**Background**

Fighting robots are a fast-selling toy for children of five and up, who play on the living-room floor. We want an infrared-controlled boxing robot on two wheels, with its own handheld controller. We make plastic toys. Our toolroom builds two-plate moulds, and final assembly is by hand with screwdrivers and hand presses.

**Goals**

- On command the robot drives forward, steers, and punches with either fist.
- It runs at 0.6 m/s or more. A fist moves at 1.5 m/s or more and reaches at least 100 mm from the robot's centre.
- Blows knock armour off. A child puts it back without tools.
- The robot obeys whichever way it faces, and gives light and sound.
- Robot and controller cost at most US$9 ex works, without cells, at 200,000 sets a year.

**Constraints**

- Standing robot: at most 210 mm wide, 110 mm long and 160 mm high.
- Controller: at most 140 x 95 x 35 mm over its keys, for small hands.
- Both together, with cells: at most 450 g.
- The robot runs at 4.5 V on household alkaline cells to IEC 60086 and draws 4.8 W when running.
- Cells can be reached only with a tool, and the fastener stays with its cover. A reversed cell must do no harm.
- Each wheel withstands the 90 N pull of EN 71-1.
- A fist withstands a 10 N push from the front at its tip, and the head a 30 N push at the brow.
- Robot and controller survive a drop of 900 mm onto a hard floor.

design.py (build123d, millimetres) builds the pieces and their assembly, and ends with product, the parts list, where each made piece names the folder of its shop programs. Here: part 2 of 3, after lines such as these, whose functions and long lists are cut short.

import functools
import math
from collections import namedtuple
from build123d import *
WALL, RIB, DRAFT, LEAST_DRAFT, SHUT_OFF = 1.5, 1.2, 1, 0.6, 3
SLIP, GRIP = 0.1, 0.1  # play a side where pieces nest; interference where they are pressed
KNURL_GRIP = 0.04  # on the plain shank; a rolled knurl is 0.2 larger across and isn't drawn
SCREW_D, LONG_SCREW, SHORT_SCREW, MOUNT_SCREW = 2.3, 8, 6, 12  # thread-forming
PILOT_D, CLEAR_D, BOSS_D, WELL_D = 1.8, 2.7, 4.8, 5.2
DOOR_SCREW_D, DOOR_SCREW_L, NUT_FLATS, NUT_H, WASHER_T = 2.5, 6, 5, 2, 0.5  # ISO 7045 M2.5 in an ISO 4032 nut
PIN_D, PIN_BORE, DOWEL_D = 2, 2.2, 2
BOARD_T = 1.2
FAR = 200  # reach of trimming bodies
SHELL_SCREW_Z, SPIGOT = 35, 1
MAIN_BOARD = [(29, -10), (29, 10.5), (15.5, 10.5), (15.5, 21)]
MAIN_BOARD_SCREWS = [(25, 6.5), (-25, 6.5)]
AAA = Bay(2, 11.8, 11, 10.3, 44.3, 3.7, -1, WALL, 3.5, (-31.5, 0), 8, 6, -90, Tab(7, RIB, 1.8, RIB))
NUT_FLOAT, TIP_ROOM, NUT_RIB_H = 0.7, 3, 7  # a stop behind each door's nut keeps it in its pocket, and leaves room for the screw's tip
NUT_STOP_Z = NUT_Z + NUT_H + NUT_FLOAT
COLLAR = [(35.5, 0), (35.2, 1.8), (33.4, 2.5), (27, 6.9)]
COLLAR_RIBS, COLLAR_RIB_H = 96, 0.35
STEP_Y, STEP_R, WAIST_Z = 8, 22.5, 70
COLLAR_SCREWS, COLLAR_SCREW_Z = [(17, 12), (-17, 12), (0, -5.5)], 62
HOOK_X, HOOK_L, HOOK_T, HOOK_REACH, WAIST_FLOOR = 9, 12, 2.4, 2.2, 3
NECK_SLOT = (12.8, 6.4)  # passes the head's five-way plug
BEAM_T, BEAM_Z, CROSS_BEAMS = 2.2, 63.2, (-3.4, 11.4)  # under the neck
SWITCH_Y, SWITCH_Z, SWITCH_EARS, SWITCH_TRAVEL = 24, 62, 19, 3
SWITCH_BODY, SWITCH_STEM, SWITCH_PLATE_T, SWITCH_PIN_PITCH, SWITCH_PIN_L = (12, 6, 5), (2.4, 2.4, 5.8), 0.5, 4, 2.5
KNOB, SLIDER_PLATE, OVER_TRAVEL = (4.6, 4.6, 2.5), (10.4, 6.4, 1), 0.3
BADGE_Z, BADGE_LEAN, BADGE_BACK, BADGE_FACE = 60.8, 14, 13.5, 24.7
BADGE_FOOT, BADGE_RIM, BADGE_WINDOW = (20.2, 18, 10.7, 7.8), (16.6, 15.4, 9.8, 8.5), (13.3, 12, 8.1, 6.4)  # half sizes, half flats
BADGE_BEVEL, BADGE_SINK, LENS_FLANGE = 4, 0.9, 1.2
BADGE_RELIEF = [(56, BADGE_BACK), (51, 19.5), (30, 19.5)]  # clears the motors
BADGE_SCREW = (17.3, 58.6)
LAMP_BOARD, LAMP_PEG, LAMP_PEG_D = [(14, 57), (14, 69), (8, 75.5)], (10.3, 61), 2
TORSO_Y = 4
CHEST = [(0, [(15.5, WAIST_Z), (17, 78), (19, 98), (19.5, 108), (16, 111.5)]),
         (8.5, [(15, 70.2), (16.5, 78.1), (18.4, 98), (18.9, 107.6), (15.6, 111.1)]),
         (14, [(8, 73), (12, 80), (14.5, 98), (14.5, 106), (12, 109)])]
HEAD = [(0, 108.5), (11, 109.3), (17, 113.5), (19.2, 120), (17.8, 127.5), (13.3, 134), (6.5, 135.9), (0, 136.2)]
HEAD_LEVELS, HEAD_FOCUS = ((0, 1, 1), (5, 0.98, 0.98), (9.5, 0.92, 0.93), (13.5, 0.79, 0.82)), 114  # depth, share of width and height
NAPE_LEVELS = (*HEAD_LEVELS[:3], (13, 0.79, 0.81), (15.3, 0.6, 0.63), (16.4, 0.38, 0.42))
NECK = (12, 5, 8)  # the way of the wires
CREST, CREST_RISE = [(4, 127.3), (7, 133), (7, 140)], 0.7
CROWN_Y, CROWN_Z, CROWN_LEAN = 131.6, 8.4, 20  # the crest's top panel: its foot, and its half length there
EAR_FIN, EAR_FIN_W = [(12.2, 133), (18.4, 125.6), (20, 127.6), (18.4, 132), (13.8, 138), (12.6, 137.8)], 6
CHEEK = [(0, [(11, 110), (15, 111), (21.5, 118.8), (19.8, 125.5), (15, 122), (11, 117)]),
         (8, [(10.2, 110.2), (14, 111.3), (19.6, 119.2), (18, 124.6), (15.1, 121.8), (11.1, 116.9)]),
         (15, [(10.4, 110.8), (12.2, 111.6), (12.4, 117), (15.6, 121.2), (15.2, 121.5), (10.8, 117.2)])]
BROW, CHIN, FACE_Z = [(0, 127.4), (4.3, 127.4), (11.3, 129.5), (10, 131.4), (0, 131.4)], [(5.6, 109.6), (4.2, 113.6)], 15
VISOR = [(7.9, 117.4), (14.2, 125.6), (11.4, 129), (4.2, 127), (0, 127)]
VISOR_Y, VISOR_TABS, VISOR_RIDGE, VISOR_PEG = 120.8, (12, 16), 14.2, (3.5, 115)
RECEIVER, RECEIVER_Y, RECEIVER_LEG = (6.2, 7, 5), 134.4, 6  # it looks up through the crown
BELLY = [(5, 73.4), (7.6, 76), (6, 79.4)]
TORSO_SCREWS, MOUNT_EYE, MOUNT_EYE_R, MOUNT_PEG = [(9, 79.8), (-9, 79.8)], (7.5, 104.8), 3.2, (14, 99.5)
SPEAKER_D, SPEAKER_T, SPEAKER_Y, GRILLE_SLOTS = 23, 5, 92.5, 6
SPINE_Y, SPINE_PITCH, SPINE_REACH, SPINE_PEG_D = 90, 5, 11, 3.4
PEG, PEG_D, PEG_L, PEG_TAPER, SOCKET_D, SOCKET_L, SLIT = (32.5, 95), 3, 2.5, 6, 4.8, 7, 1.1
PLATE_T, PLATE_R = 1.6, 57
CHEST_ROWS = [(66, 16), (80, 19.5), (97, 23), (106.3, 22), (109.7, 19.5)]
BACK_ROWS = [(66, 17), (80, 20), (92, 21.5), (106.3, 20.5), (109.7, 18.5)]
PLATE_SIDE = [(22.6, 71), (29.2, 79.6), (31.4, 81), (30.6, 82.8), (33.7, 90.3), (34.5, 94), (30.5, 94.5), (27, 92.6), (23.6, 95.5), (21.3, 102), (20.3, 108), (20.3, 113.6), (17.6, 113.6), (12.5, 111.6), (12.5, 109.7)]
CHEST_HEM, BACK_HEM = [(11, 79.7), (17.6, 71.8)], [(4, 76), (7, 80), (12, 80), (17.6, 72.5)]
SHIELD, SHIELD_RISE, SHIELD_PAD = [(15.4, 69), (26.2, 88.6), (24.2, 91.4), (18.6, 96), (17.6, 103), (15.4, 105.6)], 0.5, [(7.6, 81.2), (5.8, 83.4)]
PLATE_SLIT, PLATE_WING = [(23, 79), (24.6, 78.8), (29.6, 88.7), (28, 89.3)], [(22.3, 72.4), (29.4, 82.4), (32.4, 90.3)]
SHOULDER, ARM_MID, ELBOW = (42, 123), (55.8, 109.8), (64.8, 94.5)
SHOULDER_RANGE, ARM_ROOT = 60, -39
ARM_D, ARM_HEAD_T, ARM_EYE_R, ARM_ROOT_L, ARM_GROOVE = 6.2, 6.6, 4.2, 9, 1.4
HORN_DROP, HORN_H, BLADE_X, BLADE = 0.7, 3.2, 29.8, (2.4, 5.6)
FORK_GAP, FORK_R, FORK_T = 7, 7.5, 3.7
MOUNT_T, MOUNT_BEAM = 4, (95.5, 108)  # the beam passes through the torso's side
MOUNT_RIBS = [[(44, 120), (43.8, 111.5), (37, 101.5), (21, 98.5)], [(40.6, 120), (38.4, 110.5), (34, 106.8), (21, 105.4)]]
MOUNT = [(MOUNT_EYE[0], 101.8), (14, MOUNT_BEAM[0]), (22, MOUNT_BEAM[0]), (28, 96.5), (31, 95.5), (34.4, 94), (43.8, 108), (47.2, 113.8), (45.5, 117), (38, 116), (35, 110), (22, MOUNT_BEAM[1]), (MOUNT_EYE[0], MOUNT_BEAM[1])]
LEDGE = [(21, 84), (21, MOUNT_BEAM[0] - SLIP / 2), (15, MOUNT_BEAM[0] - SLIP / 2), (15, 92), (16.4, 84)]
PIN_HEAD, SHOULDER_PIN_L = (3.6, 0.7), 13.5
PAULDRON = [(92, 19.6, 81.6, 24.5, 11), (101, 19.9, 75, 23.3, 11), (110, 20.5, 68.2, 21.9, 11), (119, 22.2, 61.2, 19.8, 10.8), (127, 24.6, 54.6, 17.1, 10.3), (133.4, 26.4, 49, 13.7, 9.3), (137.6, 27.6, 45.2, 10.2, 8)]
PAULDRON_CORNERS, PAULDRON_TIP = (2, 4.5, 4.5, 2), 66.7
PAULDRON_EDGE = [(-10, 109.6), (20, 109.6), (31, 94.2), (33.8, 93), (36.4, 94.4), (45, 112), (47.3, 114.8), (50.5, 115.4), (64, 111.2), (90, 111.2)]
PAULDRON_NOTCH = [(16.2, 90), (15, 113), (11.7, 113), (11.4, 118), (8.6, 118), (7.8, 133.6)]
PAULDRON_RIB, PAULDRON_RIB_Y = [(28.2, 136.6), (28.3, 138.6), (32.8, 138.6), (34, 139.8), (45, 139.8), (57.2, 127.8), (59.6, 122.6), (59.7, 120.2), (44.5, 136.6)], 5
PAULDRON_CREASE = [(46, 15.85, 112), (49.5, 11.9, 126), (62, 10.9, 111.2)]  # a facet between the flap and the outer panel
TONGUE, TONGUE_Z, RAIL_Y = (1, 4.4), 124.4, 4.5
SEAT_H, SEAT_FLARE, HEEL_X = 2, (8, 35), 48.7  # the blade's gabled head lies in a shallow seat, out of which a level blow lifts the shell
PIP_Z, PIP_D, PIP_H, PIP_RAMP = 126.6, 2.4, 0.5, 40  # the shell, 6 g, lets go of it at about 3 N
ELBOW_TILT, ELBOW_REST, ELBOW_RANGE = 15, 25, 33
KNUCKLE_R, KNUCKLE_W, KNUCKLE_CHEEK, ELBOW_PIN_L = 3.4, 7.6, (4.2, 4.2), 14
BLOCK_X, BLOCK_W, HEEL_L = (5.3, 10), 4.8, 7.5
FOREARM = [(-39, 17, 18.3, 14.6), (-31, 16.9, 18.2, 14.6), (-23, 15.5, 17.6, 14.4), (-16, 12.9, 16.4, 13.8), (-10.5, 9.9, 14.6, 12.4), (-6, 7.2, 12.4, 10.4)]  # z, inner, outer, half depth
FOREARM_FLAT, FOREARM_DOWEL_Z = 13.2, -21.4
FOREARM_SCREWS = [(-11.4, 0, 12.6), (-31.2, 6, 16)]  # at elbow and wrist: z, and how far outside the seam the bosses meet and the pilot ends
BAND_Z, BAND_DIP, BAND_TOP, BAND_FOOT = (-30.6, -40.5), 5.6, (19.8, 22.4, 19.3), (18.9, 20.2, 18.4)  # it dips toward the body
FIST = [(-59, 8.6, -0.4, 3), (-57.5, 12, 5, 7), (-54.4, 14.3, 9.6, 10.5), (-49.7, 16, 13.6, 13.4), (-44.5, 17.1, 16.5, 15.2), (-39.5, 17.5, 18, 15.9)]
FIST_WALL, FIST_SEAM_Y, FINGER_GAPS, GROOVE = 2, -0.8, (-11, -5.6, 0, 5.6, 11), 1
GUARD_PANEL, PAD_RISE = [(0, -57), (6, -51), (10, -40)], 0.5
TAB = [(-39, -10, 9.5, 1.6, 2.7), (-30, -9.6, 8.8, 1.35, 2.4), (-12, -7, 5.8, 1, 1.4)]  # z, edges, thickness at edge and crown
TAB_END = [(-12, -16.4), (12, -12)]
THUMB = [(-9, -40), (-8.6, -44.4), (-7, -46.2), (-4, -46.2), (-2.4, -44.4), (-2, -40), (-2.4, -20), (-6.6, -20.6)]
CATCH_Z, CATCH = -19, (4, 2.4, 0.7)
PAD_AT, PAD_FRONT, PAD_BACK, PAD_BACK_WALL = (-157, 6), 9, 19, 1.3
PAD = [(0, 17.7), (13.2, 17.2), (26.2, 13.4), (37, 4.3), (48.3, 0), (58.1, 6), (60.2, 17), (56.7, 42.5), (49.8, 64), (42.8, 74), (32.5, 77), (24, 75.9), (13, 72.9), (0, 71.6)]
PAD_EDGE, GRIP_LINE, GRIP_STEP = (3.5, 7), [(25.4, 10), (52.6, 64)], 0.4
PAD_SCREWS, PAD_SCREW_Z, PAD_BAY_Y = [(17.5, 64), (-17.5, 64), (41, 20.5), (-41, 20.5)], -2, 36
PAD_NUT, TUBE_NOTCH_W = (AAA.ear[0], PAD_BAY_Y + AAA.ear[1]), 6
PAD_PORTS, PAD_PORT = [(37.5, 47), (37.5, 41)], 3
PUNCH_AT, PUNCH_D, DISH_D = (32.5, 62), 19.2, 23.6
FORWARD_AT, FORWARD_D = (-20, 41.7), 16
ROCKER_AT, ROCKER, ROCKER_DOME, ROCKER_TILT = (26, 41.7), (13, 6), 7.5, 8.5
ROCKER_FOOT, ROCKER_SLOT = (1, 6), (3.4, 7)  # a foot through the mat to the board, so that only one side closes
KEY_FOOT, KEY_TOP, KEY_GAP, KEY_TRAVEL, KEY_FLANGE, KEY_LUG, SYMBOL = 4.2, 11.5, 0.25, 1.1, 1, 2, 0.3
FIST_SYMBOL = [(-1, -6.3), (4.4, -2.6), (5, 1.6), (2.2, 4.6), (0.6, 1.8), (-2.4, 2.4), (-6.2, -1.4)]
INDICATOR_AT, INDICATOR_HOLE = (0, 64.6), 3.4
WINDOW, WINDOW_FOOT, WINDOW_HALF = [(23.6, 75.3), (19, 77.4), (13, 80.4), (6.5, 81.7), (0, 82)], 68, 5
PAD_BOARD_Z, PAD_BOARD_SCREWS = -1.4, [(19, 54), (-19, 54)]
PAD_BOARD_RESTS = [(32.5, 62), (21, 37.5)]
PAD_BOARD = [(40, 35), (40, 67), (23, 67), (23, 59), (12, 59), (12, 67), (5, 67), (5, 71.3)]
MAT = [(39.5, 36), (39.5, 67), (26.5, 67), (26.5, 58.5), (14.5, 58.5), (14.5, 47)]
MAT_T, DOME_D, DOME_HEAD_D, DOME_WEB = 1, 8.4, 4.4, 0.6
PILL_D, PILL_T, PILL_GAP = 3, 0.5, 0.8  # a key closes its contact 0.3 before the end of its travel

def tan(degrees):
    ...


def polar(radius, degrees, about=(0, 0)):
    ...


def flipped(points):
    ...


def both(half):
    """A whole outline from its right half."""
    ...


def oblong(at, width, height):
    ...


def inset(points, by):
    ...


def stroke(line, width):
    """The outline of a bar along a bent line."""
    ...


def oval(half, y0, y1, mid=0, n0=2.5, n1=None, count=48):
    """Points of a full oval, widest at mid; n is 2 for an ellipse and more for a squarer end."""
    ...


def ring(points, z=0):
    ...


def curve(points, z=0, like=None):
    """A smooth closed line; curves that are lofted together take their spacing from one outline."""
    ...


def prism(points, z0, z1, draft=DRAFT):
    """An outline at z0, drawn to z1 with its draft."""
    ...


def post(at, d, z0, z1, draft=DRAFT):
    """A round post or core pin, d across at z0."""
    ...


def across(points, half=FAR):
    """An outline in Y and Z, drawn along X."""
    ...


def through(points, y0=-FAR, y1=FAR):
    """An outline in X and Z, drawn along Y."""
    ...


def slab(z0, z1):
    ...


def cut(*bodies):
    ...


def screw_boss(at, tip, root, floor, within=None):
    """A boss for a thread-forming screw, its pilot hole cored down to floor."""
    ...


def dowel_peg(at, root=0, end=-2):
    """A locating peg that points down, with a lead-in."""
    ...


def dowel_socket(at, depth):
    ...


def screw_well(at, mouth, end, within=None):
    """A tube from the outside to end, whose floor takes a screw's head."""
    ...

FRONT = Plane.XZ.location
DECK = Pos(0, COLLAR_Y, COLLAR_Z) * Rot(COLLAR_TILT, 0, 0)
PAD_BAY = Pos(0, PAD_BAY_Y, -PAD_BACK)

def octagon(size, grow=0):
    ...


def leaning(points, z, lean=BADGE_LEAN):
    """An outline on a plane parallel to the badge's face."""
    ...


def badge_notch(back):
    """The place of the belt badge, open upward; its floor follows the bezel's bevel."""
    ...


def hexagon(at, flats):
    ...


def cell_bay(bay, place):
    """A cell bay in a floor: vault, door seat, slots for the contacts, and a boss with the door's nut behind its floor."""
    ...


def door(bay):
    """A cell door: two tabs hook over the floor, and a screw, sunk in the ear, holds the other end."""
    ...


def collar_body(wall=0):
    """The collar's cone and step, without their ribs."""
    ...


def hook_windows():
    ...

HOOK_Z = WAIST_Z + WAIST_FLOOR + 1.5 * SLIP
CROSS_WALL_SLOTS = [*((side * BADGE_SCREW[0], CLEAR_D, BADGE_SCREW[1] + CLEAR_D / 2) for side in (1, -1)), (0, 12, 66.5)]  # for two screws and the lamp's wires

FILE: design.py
def make_collar():
    ceiling = WAIST_Z - WALL
    ribbed = lambda r, z: ring([polar(r + COLLAR_RIB_H * (1 if k % 2 else -0.3), 180 * k / COLLAR_RIBS) for k in range(2 * COLLAR_RIBS)], z)
    (r0, z0), (r1, z1) = COLLAR[2:]
    with BuildPart() as collar:
        add(collar_body())
        add(DECK * Solid.make_loft([ribbed(r0 - 0.2, z0 - 0.1), ribbed(r1 + 0.3, z1 - 0.3)], ruled=True))
        cut(collar_body(WALL), DECK * slab(-FAR, 0))
        # notch and cross wall for the belt badge
        wall = Pos(0, -BADGE_BACK, BADGE_Z) * Rot(-LEAST_DRAFT, 0, 0) * prism(oblong((0, WALL / 2 - SLIP), 2 * BADGE_FOOT[0], WALL + 2 * SLIP), BADGE_SCREW[1] - 2.6 - BADGE_Z, WAIST_Z - BADGE_Z, 0)
        add(wall & collar_body(WALL / 2).fuse(slab(0, BADGE_SCREW[1] + 1) & FRONT * prism(octagon(BADGE_FOOT, -SLIP), 0, FAR, 0)))
        cut(badge_notch(BADGE_BACK))
        for x, width, top in CROSS_WALL_SLOTS:
            cut(prism(oblong((x, -BADGE_BACK), width, 2.5 * WALL), top, BADGE_Z - 8, -SHUT_OFF))
        # a square neck with two hooks that the torso closes round, on beams that run to the screws
        x = HOOK_X - BEAM_T / 2 - 2 * SLIP
        beams = [stroke([(side * x, 1 - BADGE_BACK), (side * x, SWITCH_Y - 8), (side * SWITCH_EARS / 2, SWITCH_Y - 1.5)], BEAM_T) for side in (1, -1)]
        beams += [oblong((0, y), 2 * math.sqrt((STEP_R - 1) ** 2 - (y - STEP_Y) ** 2), BEAM_T - 0.4) for y in CROSS_BEAMS]
        add([prism(beam, BEAM_Z, ceiling + 0.5, -LEAST_DRAFT) for beam in beams])
        add(prism(oblong((0, TORSO_Y), 2 * (HOOK_X + HOOK_REACH), HOOK_L), WAIST_Z, HOOK_Z + HOOK_T, LEAST_DRAFT))
        cut(prism(inset(oblong((0, TORSO_Y), 2 * HOOK_X, HOOK_L), HOOK_T), WAIST_Z, HOOK_Z + HOOK_T, -DRAFT))
        cut(*hook_windows(), prism(oblong((0, TORSO_Y), *NECK_SLOT), ceiling, WAIST_Z, 0))
        for at in COLLAR_SCREWS:
            screw_boss(at, COLLAR_SCREW_Z, ceiling + 0.5, ceiling + 0.6)
        # seat and slot of the power switch
        for side in (1, -1):
            screw_boss((side * SWITCH_EARS / 2, SWITCH_Y), SWITCH_Z, ceiling + 0.5, ceiling)
        cut(prism(oblong((0, SWITCH_Y), KNOB[0] + SWITCH_TRAVEL + 2 * OVER_TRAVEL, KNOB[1] + 4 * SLIP), ceiling, WAIST_Z, 0))
    return collar.part


def make_switch_slider():
    """It sits on the switch's stem, captive under the collar."""
    foot = SWITCH_Z + 3 * SLIP - (WAIST_Z - WALL - SLIP)
    with BuildPart() as slider:
        with BuildSketch():
            RectangleRounded(*SLIDER_PLATE[:2], 1)
        extrude(amount=-SLIDER_PLATE[2])
        add(prism(oblong((0, 0), *KNOB[:2]), 0, WALL + KNOB[2]))
        add([prism(oblong((x, 0), 1, KNOB[1] - 1), WALL + KNOB[2], WALL + KNOB[2] + 0.5, 20) for x in (-1.6, 0, 1.6)])
        add(prism(oblong((0, 0), *KNOB[:2]), -SLIDER_PLATE[2], foot, LEAST_DRAFT))
        cut(prism(oblong((0, 0), SWITCH_STEM[0] + 1.5 * SLIP, SWITCH_STEM[1] + 1.5 * SLIP), foot, KNOB[2], LEAST_DRAFT))
    return slider.part


def bezel_body(wall=0):
    rim = octagon(BADGE_RIM, -0.8 * wall)
    return Solid.make_loft([ring(octagon(BADGE_FOOT, -wall), BADGE_BACK), leaning(octagon(BADGE_FOOT, -wall - 0.25), BADGE_FACE - BADGE_BEVEL - wall / 3), leaning(rim, BADGE_FACE - wall)], ruled=True)


def behind_bezel():
    return across([(FAR, BADGE_BACK), *BADGE_RELIEF, (BADGE_RELIEF[-1][0], -FAR), (FAR, -FAR)])


def make_belt_bezel():
    with BuildPart() as bezel:
        add(bezel_body())
        cut(bezel_body(WALL), behind_bezel())
        cut(Solid.make_loft([leaning(octagon(BADGE_WINDOW), BADGE_FACE - 2 * WALL), leaning(octagon(BADGE_WINDOW), BADGE_FACE - BADGE_SINK), leaning(octagon(BADGE_WINDOW, 2 * BADGE_SINK), BADGE_FACE + BADGE_SINK)], ruled=True))
        for side in (1, -1):
            screw_boss((side * BADGE_SCREW[0], BADGE_SCREW[1]), BADGE_BACK, BADGE_FACE, BADGE_BACK + LONG_SCREW - 0.8, within=bezel_body(WALL / 2))
    return bezel.part


LENS_SEAT = BADGE_FACE - WALL


def make_belt_lens():
    pane = lambda grow, z0, z1: Solid.make_loft([leaning(octagon(BADGE_WINDOW, grow), z) for z in (z0, z1)], ruled=True)
    with BuildPart() as lens:
        add([pane(LENS_FLANGE, LENS_SEAT - RIB, LENS_SEAT), pane(-SLIP, LENS_SEAT, BADGE_FACE - BADGE_SINK)])
        # two legs stand on the lamp board and locate it
        for side in (1, -1):
            at = (side * LAMP_PEG[0], LAMP_PEG[1])
            add([post(at, 3.2, BADGE_BACK + BOARD_T, LENS_SEAT - RIB / 2, -DRAFT), post(at, LAMP_PEG_D, BADGE_BACK + BOARD_T, BADGE_BACK + SLIP, 0)])
    return lens.part


def board(outline, holes, hole_d):
    with BuildPart() as plate:
        with BuildSketch() as shape:
            Polygon(*both(outline), align=None)
            fillet(shape.vertices(), 1)
            with Locations(*holes):
                Circle(hole_d / 2, mode=Mode.SUBTRACT)
        extrude(amount=BOARD_T)
    return plate.part


LAMP_PEGS = [LAMP_PEG, (-LAMP_PEG[0], LAMP_PEG[1])]


def make_main_board():
    return board(MAIN_BOARD, MAIN_BOARD_SCREWS, CLEAR_D)


def make_lamp_board():
    return board(LAMP_BOARD, LAMP_PEGS, LAMP_PEG_D + 2 * SLIP)


def tube_notch():
    """Where the tube behind the controller door's nut passes the lower edge of board and key mat."""
    x, y = PAD_NUT
    with BuildSketch(mode=Mode.PRIVATE) as notch:
        SlotCenterPoint((x, y - TUBE_NOTCH_W), PAD_NUT, TUBE_NOTCH_W)
    return notch.sketch


def make_controller_board():
    with BuildPart() as plate:
        add(board(PAD_BOARD, PAD_BOARD_SCREWS, CLEAR_D))
        extrude(tube_notch(), BOARD_T, mode=Mode.SUBTRACT)
    return plate.part


# ---- Torso and head ----

def chest_body(wall=0):
    top = CHEST[-1][0]
    return Solid.make_loft([ring(inset(both(half), wall), z - wall * (z / top) ** 2) for z, half in CHEST], ruled=True)


def head_body(levels, wall=0):
    outline, top = both(HEAD), levels[-1][0]
    level = lambda sx, sy: inset([(x * sx, HEAD_FOCUS + (y - HEAD_FOCUS) * sy) for x, y in outline], wall)
    return Solid.make_loft([curve(level(sx, sy), z - wall * (z / top) ** 2, outline) for z, sx, sy in levels])


@functools.cache
def torso_body(levels, wall=0):
    if not wall:
        return chest_body().fuse(head_body(levels))
    # a floor under the head, with a way for the wires
    floor = CHEST[0][1][-1][1] - WALL + wall
    head = head_body(levels, wall) & prism(oblong((0, floor + FAR / 2), FAR, FAR), 0, 2 * FACE_Z)
    return chest_body(wall).fuse(head).fuse(prism(inset(oblong((0, floor - 1), *NECK[:2]), wall - WALL), 0, NECK[2] + WALL - wall))


def sides(points):
    return points, flipped(points)


MOUNT_EYES = [MOUNT_EYE, (-MOUNT_EYE[0], MOUNT_EYE[1])]
TORSO_JOINTS = [*((at, 0) for at in TORSO_SCREWS), *((at, MOUNT_T / 2) for at in MOUNT_EYES)]  # each screw, and its bosses' distance from the seam
MOUNT_PEGS, VISOR_PEGS = both([MOUNT_PEG]), both([VISOR_PEG])
VISOR_BACK = HEAD_LEVELS[-1][0] - WALL - RIB
RECEIVER_PLACE = Pos(0, RECEIVER_Y, 0) * Plane(origin=(0, 0, 0), x_dir=(0, 0, -1), z_dir=(0, 1, 0)).location


def crown_room(play=0):
    """The crown's place in the crest: a keystone between the helmet's halves, which it keeps in line."""
    (x, _), rise = CREST[1], CREST[-1][1] - CROWN_Y
    half = lambda up, z: Wire.make_polygon([(u, CROWN_Y + up, v) for u, v in both([(x + play - z * tan(2 * DRAFT), -z), (x + play, 0), (x + play - z * tan(2 * DRAFT), z)])])
    return Solid.make_loft([half(0, CROWN_Z + play), half(rise, CROWN_Z + play + rise * tan(CROWN_LEAN))], ruled=True)


def torso_notches():
    """Where the shoulder mounts and the collar's hooks pass through the seam."""
    low, high = MOUNT_BEAM
    beams = [prism(outline, 0, MOUNT_T / 2, 0) for outline in sides(oblong((19, (low + high) / 2), 6, high - low + SLIP))]
    return [*beams, prism(oblong((0, WAIST_Z + 1), 2 * (HOOK_X + SLIP / 2), 2 * WAIST_FLOOR), HOOK_L / 2 + SLIP, 0, -SHUT_OFF)]


def torso_half(levels, cheek_levels):
    """What front and back share: the shell, the helmet's crest, the ear fins and the cheek guards."""
    add(torso_body(levels))
    add(head_body(levels, -CREST_RISE) & prism(both(CREST), 0, FACE_Z, 2 * DRAFT))
    cut(crown_room(SLIP))
    add([prism(outline, 0, EAR_FIN_W, 3 * DRAFT) for outline in sides(EAR_FIN)])
    for k in (0, 1):
        add(Solid.make_loft([ring(sides(outline)[k], z) for z, outline in CHEEK[:cheek_levels]], ruled=True))
    floor = prism(oblong((0, WAIST_Z), FAR, 2 * WAIST_FLOOR), 0, FACE_Z, -LEAST_DRAFT)
    # a ledge bears each shoulder mount, and a rib ties its boss to the floor of the head
    ledges = [prism(outline, 0, FACE_Z, -LEAST_DRAFT) for outline in sides(LEDGE)]
    ties = [prism(outline, MOUNT_T / 2, FACE_Z, -LEAST_DRAFT) for outline in sides(oblong((MOUNT_EYE[0], MOUNT_BEAM[1] + 1), 2, 4))]
    return torso_body(levels, WALL).cut(floor, *ledges, *ties), torso_body(levels, WALL / 2)


def make_torso_front():
    face, front = HEAD_LEVELS[-1][0], CHEST[-1][0]
    with BuildPart() as half:
        room, within = torso_half(HEAD_LEVELS, 3)
        add([prism(both(BROW), face - 4, FACE_Z, 4), prism(both(CHIN), face - 4, FACE_Z + 0.5, 4), prism(both(BELLY), front - 0.5, front + 0.7, 30)])
        # two seams part the brow into three plates
        cut(*(prism(stroke(seam, 1), FACE_Z + 0.1, FACE_Z - 0.5, 20) for seam in sides(CREST[:2])))
        # chest facets round the speaker's slots
        with Locations((0, SPEAKER_Y)), PolarLocations(0, GRILLE_SLOTS):
            add(prism([polar(3, 0), polar(11.5, -19), polar(11.5, 19)], front - 0.5, front + 0.9, 30))
        cut(room)
        cut(*torso_notches(), prism(both(VISOR), face - 4, FACE_Z + 1, 0))
        with Locations((0, SPEAKER_Y)), PolarLocations(0, GRILLE_SLOTS, 180 / GRILLE_SLOTS):
            cut(prism(oblong((7, 0), 6, 1.3), front - WALL, front + 1, 0))
        seat = post((0, SPEAKER_Y), SPEAKER_D + 2.2, front - WALL - 2, front, 0) - post((0, SPEAKER_Y), SPEAKER_D + 2 * SLIP, 0, front, 0)
        add(seat & within)
        for at, tip in TORSO_JOINTS:
            screw_boss(at, tip, front, tip + LONG_SCREW + 1.5, within=within)
        # two pegs locate the visor; the shoulder mounts are pressed on two that go on into the back
        for at in VISOR_PEGS:
            dowel_peg(at, face - WALL, VISOR_BACK - 0.5)
        for at in MOUNT_PEGS:
            add(post(at, 3, MOUNT_T / 2, front, -LEAST_DRAFT) & within)
            dowel_peg(at, MOUNT_T / 2, -MOUNT_T)
    return half.part


def make_torso_back():
    """Z points backward."""
    back = CHEST[-1][0]
    with BuildPart() as half:
        room, within = torso_half(NAPE_LEVELS, 2)
        cut(room)
        cut(*torso_notches())
        for at, end in TORSO_JOINTS:
            screw_well(at, back + 1, end, within=within)
        for at in MOUNT_PEGS:
            add(post(at, 4.2, MOUNT_T / 2, back, -LEAST_DRAFT) & within)
            dowel_socket(at, 9)
        # a post backs the visor
        add(post((0, VISOR_Y), 2.4, SLIP - VISOR_BACK, NAPE_LEVELS[-1][0] - WALL + 0.3, -LEAST_DRAFT))
        # socket of the spine
        add(post((0, SPINE_Y), SPINE_PEG_D + 2 * RIB, back - WALL / 2, back - 5))
        cut(post((0, SPINE_Y), SPINE_PEG_D - GRIP, back - 5, back, 0))
    return half.part


def make_visor():
    seat, half = VISOR_BACK + RIB, 16
    keel = through([(-half, 0), (half, 0), (half, VISOR_RIDGE - 2.2), (0, VISOR_RIDGE), (-half, VISOR_RIDGE - 2.2)])
    with BuildPart() as visor:
        add(prism(inset(both(VISOR), SLIP), VISOR_BACK, FACE_Z, LEAST_DRAFT) & keel)
        add(prism(oblong((0, VISOR_Y), *VISOR_TABS), VISOR_BACK, seat, 0))
        cut(*(post(at, DOWEL_D + 2 * SLIP, VISOR_BACK, seat, 0) for at in VISOR_PEGS))
    return visor.part


def crown_half(depth):
    """Half of the crown's place, up to this depth under the helmet's face."""
    return head_body(NAPE_LEVELS, depth) & crown_room()


def make_crown():
    """Black to the eye and clear to infrared; its frosted inside scatters the light from all round down onto the receiver."""
    width, length, _ = RECEIVER
    upward = lambda outline, top: Rot(-90, 0, 0) * prism(outline, CROWN_Y, top, 0)
    with BuildPart() as crown:
        add(crown_half(-CREST_RISE))
        cut(head_body(NAPE_LEVELS, WALL))
        # the receiver's pocket; two of its walls reach on under the helmet and keep the crown down
        rib = upward(oblong((0, -(width + RIB) / 2), 2 * CREST[1][0] + 5, RIB), CREST[-1][1])
        add([rib & crown_half(WALL / 2), rib & head_body(NAPE_LEVELS, WALL + SLIP)])
        add(upward(oblong((0, 0), length + 2 * RIB, width + RIB), CREST[-1][1]) & crown_half(WALL / 2))
        mirror(about=Plane.XY)
        cut(upward(oblong((0, 0), length + SLIP, width + SLIP), RECEIVER_Y - 1), upward(oblong((0, 0), length - 1.4, width - 1), RECEIVER_Y + 0.2))
    return crown.part


def make_spine():
    """A dummy backbone with three pairs of ribs, which shows when the back plate falls."""
    with BuildPart() as spine:
        with BuildSketch():
            RectangleRounded(4.4, 3 * SPINE_PITCH + 1, 1)
        extrude(amount=3, taper=3 * DRAFT)
        for k in (-1, 0, 1):
            y = k * SPINE_PITCH
            rib = [(SPINE_REACH - abs(k), y - 1.6), (6, y)]
            add(prism(stroke([*flipped(rib[::-1]), *rib[::-1]], 2.2), 0, 1.8, 10))
        add(post((0, 0), SPINE_PEG_D, 0, -4.5, 0))
        chamfer(spine.edges().filter_by(GeomType.CIRCLE).sort_by(Axis.Z)[0], 0.4)
        cut(prism(oblong((0, 0), SLIT, 2 * SPINE_PEG_D), -4.5, -0.5, LEAST_DRAFT))
    return spine.part


def plate_body(rows, depth=0):
    """All that lies behind an armour plate's face: curved across, creased at each row."""
    def section(y, z):
        left, crown, right = (polar(PLATE_R, 90 + a, (0, z - depth - PLATE_R)) for a in (45, 0, -45))
        frame = [right, (FAR, right[1]), (FAR, -FAR), (-FAR, -FAR), (-FAR, left[1]), left]
        return Wire([Edge.make_three_point_arc(*((u, y, v) for u, v in (left, crown, right))), *Wire.make_polygon([(u, y, v) for u, v in frame], close=False).edges()])

    return Solid.make_loft([section(*row) for row in [(0, rows[0][1]), *rows, (FAR, rows[-1][1])]], ruled=True)


def armour_plate(rows, hem, pad=None):
    """A plate with a raised shield, a wing down each side and two slit sockets that spring over the shoulder mounts' short, tapered pegs.

    They hold with about 2 N and are free after 1 mm. The plate stands clear of the torso, so that a blow bows it and it springs off.
    """
    pegs, foot = both([PEG]), MOUNT_T / 2
    with BuildPart() as plate:
        with BuildSketch():
            Polygon(*both([*hem, *PLATE_SIDE]), align=None)
            with Locations(*pegs):
                Circle(SOCKET_D / 2 + 0.8)
            for slit in sides(PLATE_SLIT):
                Polygon(*slit, align=None, mode=Mode.SUBTRACT)
        extrude(amount=2 * PEG[0])
        shield = lambda depth: plate_body(rows, depth).fuse(plate_body(rows, depth - SHIELD_RISE) & prism(inset(both(SHIELD), depth), 0, FAR, 0))
        add(shield(0), mode=Mode.INTERSECT)
        if pad:
            add(plate_body(rows, -2 * SHIELD_RISE) & prism(both(pad), 0, FAR, 0))
        cut(shield(PLATE_T))
        behind = plate_body(rows, PLATE_T / 2)
        add([prism(wing, foot + 1, PEG[0], -LEAST_DRAFT) & behind for wing in sides(stroke(PLATE_WING, RIB))])
        add([post(at, SOCKET_D, foot, PEG[0], -LEAST_DRAFT) & behind for at in pegs])
        bore = PEG_D - 2 * GRIP
        for at in pegs:
            cut(post(at, bore, foot, foot + PEG_L, PEG_TAPER), post(at, bore - 2 * PEG_L * tan(PEG_TAPER), foot + PEG_L, foot + SOCKET_L, LEAST_DRAFT), post(at, PEG_D + 0.3, foot, foot + 0.4, 35))
            cut(prism(oblong(at, SLIT, SOCKET_D + 1), foot, foot + SOCKET_L, LEAST_DRAFT))
    return plate.part


def make_chest_plate():
    return armour_plate(CHEST_ROWS, CHEST_HEM, SHIELD_PAD)


def make_back_plate():
    """Z points backward."""
    return armour_plate(BACK_ROWS, BACK_HEM)


# ---- Arms ----

def from_shoulder(angle, along, aside):
    return polar(aside, angle + 90, polar(along, angle, SHOULDER))


def fork_gap():
    """The room between the cheeks of a shoulder mount; its floor stops the arm at rest and at the top of its swing."""
    rest = [from_shoulder(ARM_ROOT, along, -ARM_D / 2 - SLIP) for along in (3.3, 14)]
    top = [from_shoulder(180 + SHOULDER_RANGE, along, HORN_DROP) for along in (14, 4.55)]
    outline = [(SHOULDER[0] - FORK_R - 1, top[0][1]), *top, *rest, (rest[1][0], FAR), (SHOULDER[0] - FORK_R - 1, FAR)]
    half = lambda y: FORK_GAP / 2 + (y - SHOULDER[1] + 4) * tan(LEAST_DRAFT)
    return prism(outline, -FORK_GAP, FORK_GAP, 0) & across([(PEG[1], -half(PEG[1])), (2 * FAR, -half(2 * FAR)), (2 * FAR, half(2 * FAR)), (PEG[1], half(PEG[1]))])


def make_shoulder_mount():
    x, y = SHOULDER
    with BuildPart() as mount:
        # half of it: a plate from the torso's screw to the armour's peg, and two ribs up to the domed cheek
        add([prism(MOUNT, 0, MOUNT_T / 2, 0), post(MOUNT_EYE, 2 * MOUNT_EYE_R, 0, MOUNT_T / 2, 0), post(PEG, SOCKET_D + 0.2, 0, MOUNT_T / 2, 0)])
        add(post(PEG, PEG_D, MOUNT_T / 2, MOUNT_T / 2 + PEG_L, PEG_TAPER))
        chamfer(mount.edges().filter_by(GeomType.CIRCLE).sort_by(Axis.Z)[-1], 0.4)
        foot, high = MOUNT_RIBS[0][-1][0], FORK_GAP / 2 + 2
        add([prism(stroke(rib, 2.6), 0, high) & through([(foot - 1, 0), (foot - 1, MOUNT_T / 2), (PEG[0], high), (FAR, high), (FAR, 0)]) for rib in MOUNT_RIBS])
        with BuildSketch(Plane.XZ.shift_origin((x, 0, 0)).offset(-y)):
            with BuildLine():
                Polyline((PIN_HEAD[0] / 2 + 1, FORK_GAP / 2 + FORK_T), (0, FORK_GAP / 2 + FORK_T), (0, 0), (FORK_R + 0.1, 0), (FORK_R, FORK_GAP / 2 + 0.8))
                RadiusArc((FORK_R, FORK_GAP / 2 + 0.8), (PIN_HEAD[0] / 2 + 1, FORK_GAP / 2 + FORK_T), -6)
            make_face()
        revolve(axis=Axis((x, y, 0), (0, 0, 1)))
        mirror(about=Plane.XY)
        cut(fork_gap(), post(SHOULDER, PIN_D - KNURL_GRIP, -FORK_GAP - 1, FORK_GAP + 1, 0), post(MOUNT_EYE, CLEAR_D, -MOUNT_T, MOUNT_T, 0))
        cut(post(MOUNT_PEG, DOWEL_D - GRIP, -MOUNT_T, MOUNT_T, 0))
    return mount.part


def make_shoulder_pin():
    with BuildPart() as pin:
        with BuildSketch(Plane.XZ):
            Polygon(*shoulder_pin_profile(), align=None)
        revolve(axis=Axis.Z)
    return pin.part


def shoulder_pin_profile():
    r, (head_d, head_h) = PIN_D / 2, PIN_HEAD
    return [(0, -SHOULDER_PIN_L), (r - 0.3, -SHOULDER_PIN_L), (r, 0.4 - SHOULDER_PIN_L), (r, 0), (head_d / 2, 0), (head_d / 2, head_h - 0.3), (head_d / 2 - 0.3, head_h), (0, head_h)]


ELBOW_PLACE = Pos(*ELBOW) * Rot(0, 0, ELBOW_TILT)
BLOCK_ANGLE = ELBOW_REST + ELBOW_RANGE
PAULDRON_CEILING = PAULDRON[-1][0] - WALL
BLADE_FACE = BLADE_X - BLADE[0] / 2
KNUCKLE_GAP = KNUCKLE_W / 2 + 2 * SLIP


def blade(foot, grow=0):
    """The slightly tapered post on the arm that carries the shoulder shell; its head is a gable, with a lead-in on the outer side."""
    (thick, width), (lead, gable), eaves = BLADE, (SEAT_H * tan(angle) for angle in SEAT_FLARE), PAULDRON_CEILING - SEAT_H
    shaft, head = oblong((BLADE_X, 0), thick, width), oblong((BLADE_X - lead / 2, 0), thick - lead, width - 2 * gable)
    rows = [(shaft, foot, (eaves - foot) * tan(LEAST_DRAFT)), (shaft, eaves, 0), (head, PAULDRON_CEILING, 0)]
    return Solid.make_loft([ring(inset(outline, -grow - taper), z) for outline, z, taper in rows], ruled=True)


def arm_root(length=ARM_ROOT_L, grow=0):
    return stroke([SHOULDER, from_shoulder(ARM_ROOT, length, 0)], ARM_D + 2 * (SLIP + grow))


def elbow_bore(reach):
    return Plane.YZ * post((0, 0), PIN_BORE, -KNUCKLE_W / 2, reach, 0)


@functools.cache
def upper_arm():
    """The left arm as it hangs in the torso's plane."""
    x, y = SHOULDER
    path = Edge.make_three_point_arc(SHOULDER, ARM_MID, ELBOW)
    with BuildPart() as arm:
        # half of the head: eye, root, and the horn whose blade carries the shoulder shell
        add([post(SHOULDER, 2 * ARM_EYE_R, 0, ARM_HEAD_T / 2), prism(arm_root(), 0, ARM_HEAD_T / 2, LEAST_DRAFT)])
        add(prism([(BLADE_X, y - HORN_DROP), (x, y - HORN_DROP), (x, y - HORN_DROP + HORN_H), (BLADE_X, y - HORN_DROP + HORN_H)], 0, BLADE[1] / 2, 0))
        mirror(about=Plane.XY)
        add(FRONT.inverse() * blade(y - HORN_DROP))
        add(Plane.YZ * post((PIP_Z, 0), PIP_D, BLADE_FACE, BLADE_FACE - PIP_H - SLIP, 90 - PIP_RAMP))
        with BuildSketch(Plane(path @ 0.06, x_dir=(0, 0, 1), z_dir=path % 0.06)):
            Circle(ARM_D / 2)
        sweep(path=path.trim(0.06, 1))
        # knuckle, and the heel on which the forearm rests
        add(ELBOW_PLACE * (Plane.YZ * post((0, 0), 2 * KNUCKLE_R, -KNUCKLE_W / 2, KNUCKLE_W / 2, 0)))
        heel = [(-ARM_D / 2, 0), (-ARM_D / 2, -HEEL_L), (-1, -HEEL_L), (0.6, 0)]
        add(ELBOW_PLACE * Rot(90 - BLOCK_ANGLE - ELBOW_REST, 0, 0) * across(heel, BLOCK_W / 2 - 0.4))
        # cored from behind
        groove = [tuple(path @ (0.11 + 0.73 * k / 8))[:2] for k in range(9)]
        cut(prism(stroke(groove, ARM_GROOVE), -ARM_HEAD_T / 2, -0.6, 3 * DRAFT))
        cut(post(SHOULDER, PIN_BORE, -ARM_D, ARM_D, 0), ELBOW_PLACE * elbow_bore(KNUCKLE_W / 2))
    return arm.part


def make_left_upper_arm():
    """X is the elbow's axis."""
    with BuildPart() as arm:
        add(ELBOW_PLACE.inverse() * upper_arm())
    return arm.part


def make_right_upper_arm():
    with BuildPart() as arm:
        add(make_left_upper_arm().mirror(Plane.XY))
    return arm.part


@functools.cache
def pauldron_body(wall=0):
    sections, top = [], PAULDRON[-1][0]
    for z, x0, x1, y0, y1 in PAULDRON:
        rise = wall * ((z - PAULDRON[0][0]) / (top - PAULDRON[0][0])) ** 6
        x0, x1, y0, y1 = x0 + wall, x1 - 1.35 * wall + 0.9 * rise, y0 - 1.07 * wall, y1 - 1.07 * wall
        corners = [Vector(x, y, z - rise) for x, y in ((x0, -y0), (x1, -y1), (x1, y1), (x0, y0))]
        edges, radii = [], [r - 0.8 * wall for r in PAULDRON_CORNERS]
        for k, (corner, r) in enumerate(zip(corners, radii)):
            before, after = corners[k - 1], corners[(k + 1) % 4]
            way = (after - corner).normalized()
            edges += [Edge.make_bezier(corner + (before - corner).normalized() * r, corner, corner + way * r), Edge.make_line(corner + way * r, after - way * radii[(k + 1) % 4])]
        sections.append(Wire(edges))
    a, b, c = (Vector(x, y - 1.07 * wall, z) for x, y, z in PAULDRON_CREASE)
    facet = Plane(a, z_dir=(b - a).cross(c - a)) * prism(oblong((0, 0), FAR, FAR), 0, FAR / 8, 0)
    return Solid.make_loft(sections).cut(facet, facet.mirror(Plane.XZ))

def under_pauldron():
    """Below the shell's lower edge, and the stepped notch in its inner wall."""
    edge = through([*PAULDRON_EDGE, (PAULDRON_EDGE[-1][0], 0), (PAULDRON_EDGE[0][0], 0)])
    return [edge, Plane.YZ * prism(both(PAULDRON_NOTCH), PAULDRON_EDGE[0][0], BLADE_X, 0)]


def tongue_hole():
    """The hole in the shell's tongue that takes the pip on the arm's blade."""
    return Plane.YZ * post((0, PIP_Z), PIP_D - SLIP, 0, BLADE_X - 1, 0)


def make_shoulder_shell():
    root, inside = PAULDRON_CEILING + 0.5, pauldron_body(WALL / 2)
    with BuildPart() as shell:
        add(pauldron_body())
        for side in (1, -1):
            y = side * PAULDRON_RIB_Y
            add(through(PAULDRON_RIB) & prism(oblong((0, y), FAR, 1.8), PAULDRON_EDGE[-1][1], FAR * 0.75, LEAST_DRAFT))
        cut(pauldron_body(WALL))
        cut(prism(oblong((PAULDRON_TIP + FAR / 2, 0), FAR, FAR), 0, FAR, 0))
        cut(*under_pauldron())
        # slotted clip: a springy tongue between two rails, under the seat of the arm's blade
        add([prism(oblong((BLADE_FACE - SLIP - TONGUE[0] / 2, y), TONGUE[0], width), TONGUE_Z, root, -LEAST_DRAFT) & inside for y, width in ((0, TONGUE[1]), (RAIL_Y, 1.8), (-RAIL_Y, 1.8))])
        add(prism(oblong((BLADE_X + RIB / 4, 0), BLADE[0] + 1.5 * RIB, BLADE[1] + RIB), PAULDRON_CEILING - SEAT_H, root, -DRAFT) & inside)
        cut(blade(TONGUE_Z, SLIP / 2), tongue_hole())
        # a heel stands on the arm's root and keeps the tongue on its pip
        add((prism(oblong((HEEL_X, 0), 3.4, 1), SHOULDER[1] - 2, root, -LEAST_DRAFT) & inside) - through(arm_root(FAR, SLIP / 2)))
    return shell.part


def thinned(rows, wall):
    """Rows of an oval body, moved inward by a wall."""
    out = []
    for k, (z, *sizes) in enumerate(rows):
        a, b = rows[max(k - 1, 0)], rows[min(k + 1, len(rows) - 1)]
        out.append((z, *(size - wall * min(math.hypot(1, (b[i] - a[i]) / (b[0] - a[0])), 1.6) for i, size in enumerate(sizes, 1))))
    return out


@functools.cache
def barrel(wall=0):
    return Solid.make_loft([curve(oval(depth, -inner, outer), z) for z, inner, outer, depth in thinned(FOREARM, wall)])


@functools.cache
def forearm_body(wall=0):
    """The barrel with flats for the fist's tabs, all faces drafted from the seam at Y = 0; the wall under the elbow is twice as thick."""
    z0, z1 = FOREARM[0][0] + SLIP, FOREARM[-1][0] - SLIP - wall
    block = inset(oblong((0, (z0 + z1) / 2), 2 * FOREARM_FLAT, z1 - z0), wall)
    wedge = Solid.make_loft([ring(inset(block, abs(y) * tan(0.7 * DRAFT)), y) for y in (-25, 0, 25)], ruled=True)
    return barrel(wall) & Plane.XZ * wedge


def sideways(side):
    """The plane of a forearm half: X fore and aft, Y up the arm, Z away from the seam."""
    return Plane((0, 0, 0), x_dir=(-side, 0, 0), z_dir=(0, side, 0)).location


def forearm_half(side):
    """The shell on one side of the seam, with its cheek, half of each stop block and half of each catch."""
    top, (r, thick), gap = FOREARM[-1][0], KNUCKLE_CHEEK, KNUCKLE_GAP
    add(sideways(side).inverse() * forearm_body() & slab(0, FAR))
    cheek = [(r + 0.3, top - 3), *(polar(r, a) for a in range(0, 181, 15)), (-r - 0.3, top - 3)]
    add(Solid.make_loft([ring(inset(cheek, less), gap + z) for z, less in ((0, 0), (thick - 1.2, 0.1), (thick - 0.4, 0.45), (thick, 1.1))], ruled=True))
    face = lambda x: (x, (x - ARM_D / 2 / math.cos(math.radians(BLOCK_ANGLE))) / tan(BLOCK_ANGLE))
    block = [(BLOCK_X[0], top - 1), (BLOCK_X[1] + 0.6, top - 2), face(BLOCK_X[1]), face(BLOCK_X[0])]
    add([prism(outline, 0, BLOCK_W / 2, 0) for outline in sides(block)])
    width, high, proud = CATCH
    catch = [(FOREARM_FLAT - 1, CATCH_Z - high / 2), (FOREARM_FLAT, CATCH_Z - high / 2), (FOREARM_FLAT + proud, CATCH_Z + 0.2), (FOREARM_FLAT + proud, CATCH_Z + high / 2 - proud), (FOREARM_FLAT, CATCH_Z + high / 2), (FOREARM_FLAT - 1, CATCH_Z + high / 2)]
    add([prism(outline, 0, width / 2, 0) for outline in sides(catch)])
    cut(sideways(side).inverse() * forearm_body(RIB), post((0, 0), PIN_D + SLIP / 2, gap, ELBOW_PIN_L / 2 + 0.2, 0))
    within = sideways(side).inverse() * forearm_body(RIB / 2)
    # a web ties the elbow's screw to the wall under the cheek
    add(prism(oblong((0, top - 2.6), 3, 1.4), 0, 20, -LEAST_DRAFT) & within)
    return within


def make_forearm_outer():
    with BuildPart() as half:
        within = forearm_half(1)
        for z, tip, floor in FOREARM_SCREWS:
            screw_boss((0, z), tip, 20, floor, within=within)
        add(post((0, FOREARM_DOWEL_Z), 4.2, 0, 20, -LEAST_DRAFT) & within)
        dowel_socket((0, FOREARM_DOWEL_Z), 15)
    return half.part


def make_forearm_inner():
    with BuildPart() as half:
        within = forearm_half(-1)
        for z, end, _ in FOREARM_SCREWS:
            screw_well((0, z), 20, -end, within=within)
        add(post((0, FOREARM_DOWEL_Z), 2.8, 0, 20, -LEAST_DRAFT) & within)
        dowel_peg((0, FOREARM_DOWEL_Z))
    return half.part


@functools.cache
def fist_body(wall=0):
    """The fist, or a body that lies a wall inside it."""
    last = len(FIST) - 1
    rows = [(z + wall * (1 - k / last) ** 2, *(size - wall * min(0.3 + 0.25 * k, 1) for size in sizes)) for k, (z, *sizes) in enumerate(FIST)]
    if wall > GROOVE:
        rows[-1] = (FOREARM[0][0], *rows[-1][1:])
    return Solid.make_loft([curve(oval(depth, -inner, outer, (outer - inner) / 2, 2.8, 2.2), z) for z, inner, outer, depth in rows])


def band_body(wall=0, lift=0):
    level = lambda z, inner, outer, depth: curve(oval(depth - wall, wall - inner, outer - wall, 0, 2.8, 2.5), z)
    return Solid.make_loft([level(BAND_Z[1] + lift, *BAND_FOOT), level(BAND_Z[0], *BAND_TOP)], ruled=True)


def band_top(y):
    return BAND_Z[0] - BAND_DIP * (BAND_TOP[1] + 1 - y) / (BAND_TOP[0] + BAND_TOP[1] + 2)


def tab_body(proud=0):
    """A tab of the fist cap, flat toward the forearm and crowned outside."""
    sections = []
    for z, y0, y1, edge, crown in TAB:
        x = FOREARM_FLAT + SLIP / 2 + (z - TAB[0][0]) * tan(LEAST_DRAFT)
        a, b = (x + edge + proud, y0, z), (x + edge + proud, y1, z)
        sections.append(Wire([Edge.make_three_point_arc(a, (x + crown + proud, (y0 + y1) / 2, z), b), *Wire.make_polygon([b, (x, y1, z), (x, y0, z), a], close=False).edges()]))
    return Solid.make_loft(sections, ruled=True)


def catch_grooves():
    """The grooves in the tabs that take the forearm's catches; they run out toward the body."""
    width, high, proud = CATCH
    groove = [(FOREARM_FLAT + x, CATCH_Z + z) for x, z in ((-2, -high / 2 - 0.4), (0, -high / 2 - 0.4), (proud + SLIP, -0.1), (proud + SLIP, high / 2), (-2, high / 2))]
    return [FRONT * prism(outline, -width / 2 - 0.5, 2 * BAND_TOP[0], -LEAST_DRAFT) for outline in sides(groove)]


def make_fist_cap():
    ledge, tip = FOREARM[0][0], FIST[0][0] - 1
    with BuildPart() as cap:
        add(fist_body())
        # a seam parts the knuckle guard from the fingers
        seam = across([(FIST_SEAM_Y - 0.8, tip), (FIST_SEAM_Y + 0.8, tip), (FIST_SEAM_Y + 0.55, BAND_Z[1] + 0.5), (FIST_SEAM_Y - 0.55, BAND_Z[1] + 0.5)])
        fingers = [prism(oblong((x, FIST_SEAM_Y - 12), 1.5, 24), tip, BAND_Z[1] + 0.5, LEAST_DRAFT) for x in FINGER_GAPS]
        cut(seam.fuse(*fingers) - fist_body(GROOVE))
        add([fist_body(-PAD_RISE) & across(THUMB), fist_body(-PAD_RISE) & through(both(GUARD_PANEL), FIST_SEAM_Y + 2)])
        # guard band, standing off the forearm on a ledge
        add(band_body() & across([(-FAR / 4, tip), (FAR / 4, tip), *((y, band_top(y)) for y in (FAR / 4, -FAR / 4))]))
        cut(band_body(WALL, ledge - BAND_Z[1]), fist_body(FIST_WALL) & prism(oblong((0, 0), 2 * FOREARM_FLAT + SLIP, FAR), ledge, tip))
        # two tabs slide up the forearm's flats and catch there
        tab = tab_body().fuse(tab_body(PAD_RISE) & across(THUMB)) & across([*TAB_END, (TAB_END[1][0], tip), (TAB_END[0][0], tip)])
        add([tab, tab.mirror(Plane.YZ)])
        cut(*catch_grooves())
    return cap.part


# ---- Controller ----

@functools.cache
def pad_body(height, edge, wall=0):
    """One shell of the controller, from the seam to its face, with a rounded edge."""
    outline, top, r = both(PAD), height - wall, edge - wall
    knee = wall + (top - r) * tan(1.5 * DRAFT)
    body = Solid.make_loft([curve(inset(outline, wall), 0, outline), curve(inset(outline, knee), top - r, outline)], ruled=True)
    rounding = Solid.make_loft([curve(inset(outline, knee + r - polar(r, a)[0] + a / 900), top - r + polar(r, a)[1], outline) for a in (0, 22, 44, 66, 88)])
    return body.fuse(rounding)


def front_body(wall=0):
    return pad_body(PAD_FRONT, PAD_EDGE[0], wall)


def back_body(wall=0):
    return Rot(0, 180, 0) * pad_body(PAD_BACK, PAD_EDGE[1], wall)


def window_notch():
    x, z = WINDOW[0][0] + SLIP, WINDOW_HALF + SLIP
    return through(both([(x, -z), (x + z * tan(3), 0), (x, z)]), WINDOW_FOOT, FAR)


def ellipse_post(at, radii, z0, z1, draft=DRAFT):
    less = abs(z1 - z0) * tan(draft)
    return Solid.make_loft([Wire([Edge.make_ellipse(radii[0] - d, radii[1] - d, Plane((*at, z)))]) for z, d in ((z0, 0), (z1, less))], ruled=True)


ROUND_KEYS = [(PUNCH_AT, PUNCH_D), ((-PUNCH_AT[0], PUNCH_AT[1]), PUNCH_D), (FORWARD_AT, FORWARD_D)]
DOMES = [*(at for at, _ in ROUND_KEYS), *((ROCKER_AT[0] + side * ROCKER_DOME, ROCKER_AT[1]) for side in (-1, 1))]
GUIDE_Z = KEY_FOOT + RIB
MAT_Z = PAD_BOARD_Z + BOARD_T
TRUNNION_Z, TRUNNION_D = KEY_FOOT + 1, 2


def make_controller_front():
    ceiling = PAD_FRONT - WALL
    (x0, y0), (x1, y1) = GRIP_LINE
    with BuildPart() as shell:
        add(front_body())
        cut(*(prism(grip, PAD_FRONT - GRIP_STEP, PAD_FRONT + 1, 0) for grip in sides([(x0, y0), (x0, -5), (70, -5), (70, y1), (x1, y1)])))
        cut(front_body(WALL), window_notch())
        # guides of the keys, each with a slot that keeps its key upright
        for at, d in ROUND_KEYS:
            add(post(at, d + 2 * (KEY_GAP + RIB), GUIDE_Z, ceiling + 0.5, -8) & front_body(WALL / 2))
            cut(post(at, d + 2 * KEY_GAP, GUIDE_Z, PAD_FRONT, LEAST_DRAFT), prism(oblong((at[0], at[1] - d / 2 - 1), KEY_LUG + 2 * KEY_GAP, 3), 0, ceiling - 0.2, 0))
        cut(*(post(at, PUNCH_D, PAD_FRONT - 1.1, PAD_FRONT + 0.1, -math.degrees(math.atan((DISH_D - PUNCH_D) / 2.2))) for at, _ in ROUND_KEYS[:2]))
        add(ellipse_post(ROCKER_AT, [r + 2 * KEY_GAP + RIB for r in ROCKER], ceiling + 0.5, KEY_FOOT - 0.2))
        cut(ellipse_post(ROCKER_AT, (ROCKER[0] + 0.7, ROCKER[1] + KEY_GAP), 0, PAD_FRONT + 0.1, LEAST_DRAFT))
        cut(Pos(*ROCKER_AT, TRUNNION_Z) * (Plane.XZ * post((0, 0), TRUNNION_D + 2 * SLIP, -10, 10, 0)).fuse(prism(oblong((0, 0), TRUNNION_D + 2 * SLIP, 20), -2, 0, 0)))
        cut(post(INDICATOR_AT, INDICATOR_HOLE, ceiling - 1, PAD_FRONT, 0), post(INDICATOR_AT, INDICATOR_HOLE, PAD_FRONT - 0.5, PAD_FRONT, -45))
        for at, tip in [*((at, PAD_SCREW_Z) for at in PAD_SCREWS), *((at, MAT_Z) for at in PAD_BOARD_SCREWS)]:
            screw_boss(at, tip, ceiling + 0.5, ceiling - 0.2)
        # a tube stands behind the door's nut
        add(post(PAD_NUT, BOSS_D, NUT_STOP_Z - PAD_BACK, ceiling + 0.5, -LEAST_DRAFT))
        cut(post(PAD_NUT, TIP_ROOM, NUT_STOP_Z - PAD_BACK, ceiling, LEAST_DRAFT))
        # ledges under the window, opposite the back's screw wells
        add([prism(oblong((x, WINDOW_FOOT - 1.15), RIB, 2), WINDOW_HALF / 2, ceiling + 0.5, -LEAST_DRAFT) for x, _ in PAD_SCREWS[:2]])
    return shell.part


def make_controller_back():
    floor = PAD_BACK_WALL - PAD_BACK
    with BuildPart() as shell:
        add(back_body())
        cut(back_body(PAD_BACK_WALL), window_notch())
        # crossed ribs bear the board behind the keys
        for at in both(PAD_BOARD_RESTS):
            add([prism(oblong(at, *size), PAD_BOARD_Z - SLIP, floor - 0.5, -LEAST_DRAFT) for size in ((4, 0.9), (0.9, 4))])
        cell_bay(AAA, PAD_BAY)
        for at in PAD_SCREWS:
            screw_well(at, -PAD_BACK - 1, PAD_SCREW_Z, within=back_body(WALL / 2))
            add(post(at, WELL_D + 2 * RIB, PAD_SCREW_Z, PAD_SCREW_Z + SPIGOT))
            cut(post(at, BOSS_D + 2 * SLIP, PAD_SCREW_Z, PAD_SCREW_Z + SPIGOT, -10))
        cut(*(prism(oblong(at, PAD_PORT, PAD_PORT), -PAD_BACK, floor - 1, 0) for at in PAD_PORTS))
    return shell.part


def make_controller_door():
    with BuildPart() as lid:
        door(AAA)
    return lid.part


def window_body(wall=0):
    """X across, Y through the controller, Z up."""
    x, foot = WINDOW[0][0] - wall, WINDOW_FOOT
    crown = [Vector(u * (1 + 1 / x), FAR, v - 1.15 * wall) for u, v in [*WINDOW, *flipped(WINDOW[:-1])]]
    frame = Wire.make_polygon([crown[-1], (crown[-1].X, FAR, foot), (crown[0].X, FAR, foot), crown[0]], close=False)
    arch = Solid.extrude(Face(Wire([Edge.make_spline(crown), *frame.edges()])), (0, -2 * FAR, 0))
    return arch & prism(oblong((0, 0), 2 * x, 2 * (WINDOW_HALF - wall)), foot, foot + 20)


def make_controller_window():
    with BuildPart() as window:
        add(window_body())
        add(prism(oblong((0, 0), 14, 2 * (WINDOW_HALF + RIB)), WINDOW_FOOT, PAD[-1][1] - WALL - 0.4))
        cut(window_body(RIB))
    return window.part


def round_key(d):
    """A hollow cap with a flange, a lug against turning and a stem for the dome."""
    with BuildSketch(Plane.XZ, mode=Mode.PRIVATE) as section:
        Polygon((0, KEY_FOOT), (1.3, KEY_FOOT), (1.4, KEY_TOP - RIB), (d / 2 - RIB - 0.1, KEY_TOP - RIB), (d / 2 - RIB, KEY_FOOT), (d / 2 + KEY_FLANGE, KEY_FOOT), (d / 2 + KEY_FLANGE, GUIDE_Z), (d / 2, GUIDE_Z),
                (d / 2 - 0.1, KEY_TOP - 0.7), (d / 2 - 0.35, KEY_TOP - 0.2), (d / 2 - 0.9, KEY_TOP), (0, KEY_TOP), align=None)
    revolve(section.sketch, Axis.Z)
    add(prism(oblong((0, -d / 2), KEY_LUG, 1.8), GUIDE_Z, PAD_FRONT - WALL - 0.4, 0))


def arrow(at, angle):
    outline = [polar(4.1, angle + a, at) for a in (0, 120, 240)]
    return prism(outline, KEY_TOP, KEY_TOP + SYMBOL, 0) - prism(inset(outline, 0.6), 0, FAR, 0)


def make_right_punch_key():
    with BuildPart() as key:
        round_key(PUNCH_D)
        add(prism(FIST_SYMBOL, KEY_TOP, KEY_TOP + SYMBOL, 0))
        with Locations(Pos(-2.6, 3.4) * Rot(0, 0, 45)), GridLocations(2.1, 0, 4, 1):
            add(prism(oblong((0, 0.6), 1.5, 3.4), KEY_TOP, KEY_TOP + SYMBOL, 0))
    return key.part


def make_left_punch_key():
    with BuildPart() as key:
        add(make_right_punch_key().mirror(Plane.YZ))
    return key.part


def make_forward_key():
    with BuildPart() as key:
        round_key(FORWARD_D)
        add(arrow((0, 0), 90))
    return key.part


def make_rocker():
    with BuildPart() as key:
        add(ellipse_post((0, 0), ROCKER, KEY_FOOT, KEY_TOP))
        chamfer(key.edges().sort_by(Axis.Z)[-1], 0.5)
        add(Pos(0, 0, TRUNNION_Z) * (Plane.XZ * post((0, 0), TRUNNION_D, -ROCKER[1] - 1.6, ROCKER[1] + 1.6, 0)))
        cut(ellipse_post((0, 0), [r - RIB for r in ROCKER], KEY_FOOT, KEY_TOP - RIB))
        for side in (1, -1):
            add([post((side * ROCKER_DOME, 0), 2.6, KEY_FOOT, KEY_TOP - RIB / 2, -DRAFT), arrow((side * 5.8, 0), 90 - side * 90)])
        # the foot's sole is an arc about the trunnions
        sole = Plane.XZ * post((0, TRUNNION_Z), 2 * (TRUNNION_Z - MAT_Z - SLIP), -FAR, FAR, 0)
        add(prism(oblong((0, 0), *ROCKER_FOOT), MAT_Z, KEY_TOP - RIB / 2, -LEAST_DRAFT) & sole.fuse(slab(TRUNNION_Z, FAR)))
    return key.part


def dome(wall=0):
    """A silicone dome; its inside ends in the stub that carries a carbon pill."""
    top, r, head = KEY_FOOT - MAT_Z, DOME_D / 2, DOME_HEAD_D / 2
    if wall:
        section = [(0, 0), (r - wall, 0), (r - wall, MAT_T - 0.2), (head - 0.3, top - 2), (head - 0.5, PILL_GAP + PILL_T), (0, PILL_GAP + PILL_T)]
    else:
        section = [(0, 0), (r + 0.2, 0), (r + 0.2, MAT_T), (head + 0.1, top - 1.4), (head, top), (0, top)]
    return Solid.revolve(Face(Plane.XZ * ring(section)), 360, Axis.Z)


def make_key_mat():
    with BuildPart() as mat:
        with BuildSketch() as sheet:
            Polygon(*both(MAT), align=None)
            fillet(sheet.vertices(), 1.5)
            with Locations(*PAD_BOARD_SCREWS):
                Circle(BOSS_D / 2, mode=Mode.SUBTRACT)
            with Locations(ROCKER_AT):
                RectangleRounded(*ROCKER_SLOT, 0.5, mode=Mode.SUBTRACT)
            add(tube_notch(), mode=Mode.SUBTRACT)
        extrude(amount=MAT_T)
        with Locations(*DOMES):
            add(dome())
            cut(dome(DOME_WEB))
        # each dome breathes through a groove to the nearest edge
        cut(*(prism(oblong((x, y + math.copysign(4, y - PAD_BOARD_SCREWS[0][1])), 1, 6), 0, 0.3, 0) for x, y in DOMES))
    return mat.part


# ---- Bought parts ----

def turned(section):
    with BuildPart() as part:
        with BuildSketch(Plane.XZ):
            Polygon(*section, align=None)
        revolve(axis=Axis.Z)
    return part.part


def pan_screw(d, length, head_d, head_h, point):
    with BuildPart() as screw:
        add(turned([(0, -length), (d / 2 - point / 2, -length), (d / 2, point - length), (d / 2, 0), (head_d / 2, 0), (head_d / 2, 0.55 * head_h), (head_d / 3, head_h), (0, head_h)]))
        with PolarLocations(0, 2, 0, 180):
            cut(prism(oblong((0, 0), d, 0.5), head_h, head_h - 1.2, 0))
    return screw.part


def make_screw():
    return pan_screw(SCREW_D, LONG_SCREW, 4.4, 1.9, 1.8)


def make_mount_screw():
    return pan_screw(SCREW_D, MOUNT_SCREW, 4.4, 1.9, 1.8)


def make_short_screw():
    return pan_screw(SCREW_D, SHORT_SCREW, 4.4, 1.9, 1.8)


def make_door_screw():
    return pan_screw(DOOR_SCREW_D, DOOR_SCREW_L, 5, 2.1, 0.4)


def tube(bore, outside, length):
    return turned([(bore / 2, 0), (outside / 2, 0), (outside / 2, length), (bore / 2, length)])


def make_door_nut():
    r = NUT_FLATS / 2
    with BuildPart() as nut:
        add(prism(hexagon((0, 0), NUT_FLATS), 0, NUT_H, 0))
        add(turned([(DOOR_SCREW_D / 2, 0), (r - 0.1, 0), (r + 0.5, 0.35), (r + 0.5, NUT_H - 0.35), (r - 0.1, NUT_H), (DOOR_SCREW_D / 2, NUT_H)]), mode=Mode.INTERSECT)
    return nut.part


def make_retaining_washer():
    return tube(DOOR_SCREW_D, 5.5, WASHER_T)


def make_carbon_pill():
    return turned([(0, 0), (PILL_D / 2, 0), (PILL_D / 2, PILL_T), (0, PILL_T)])
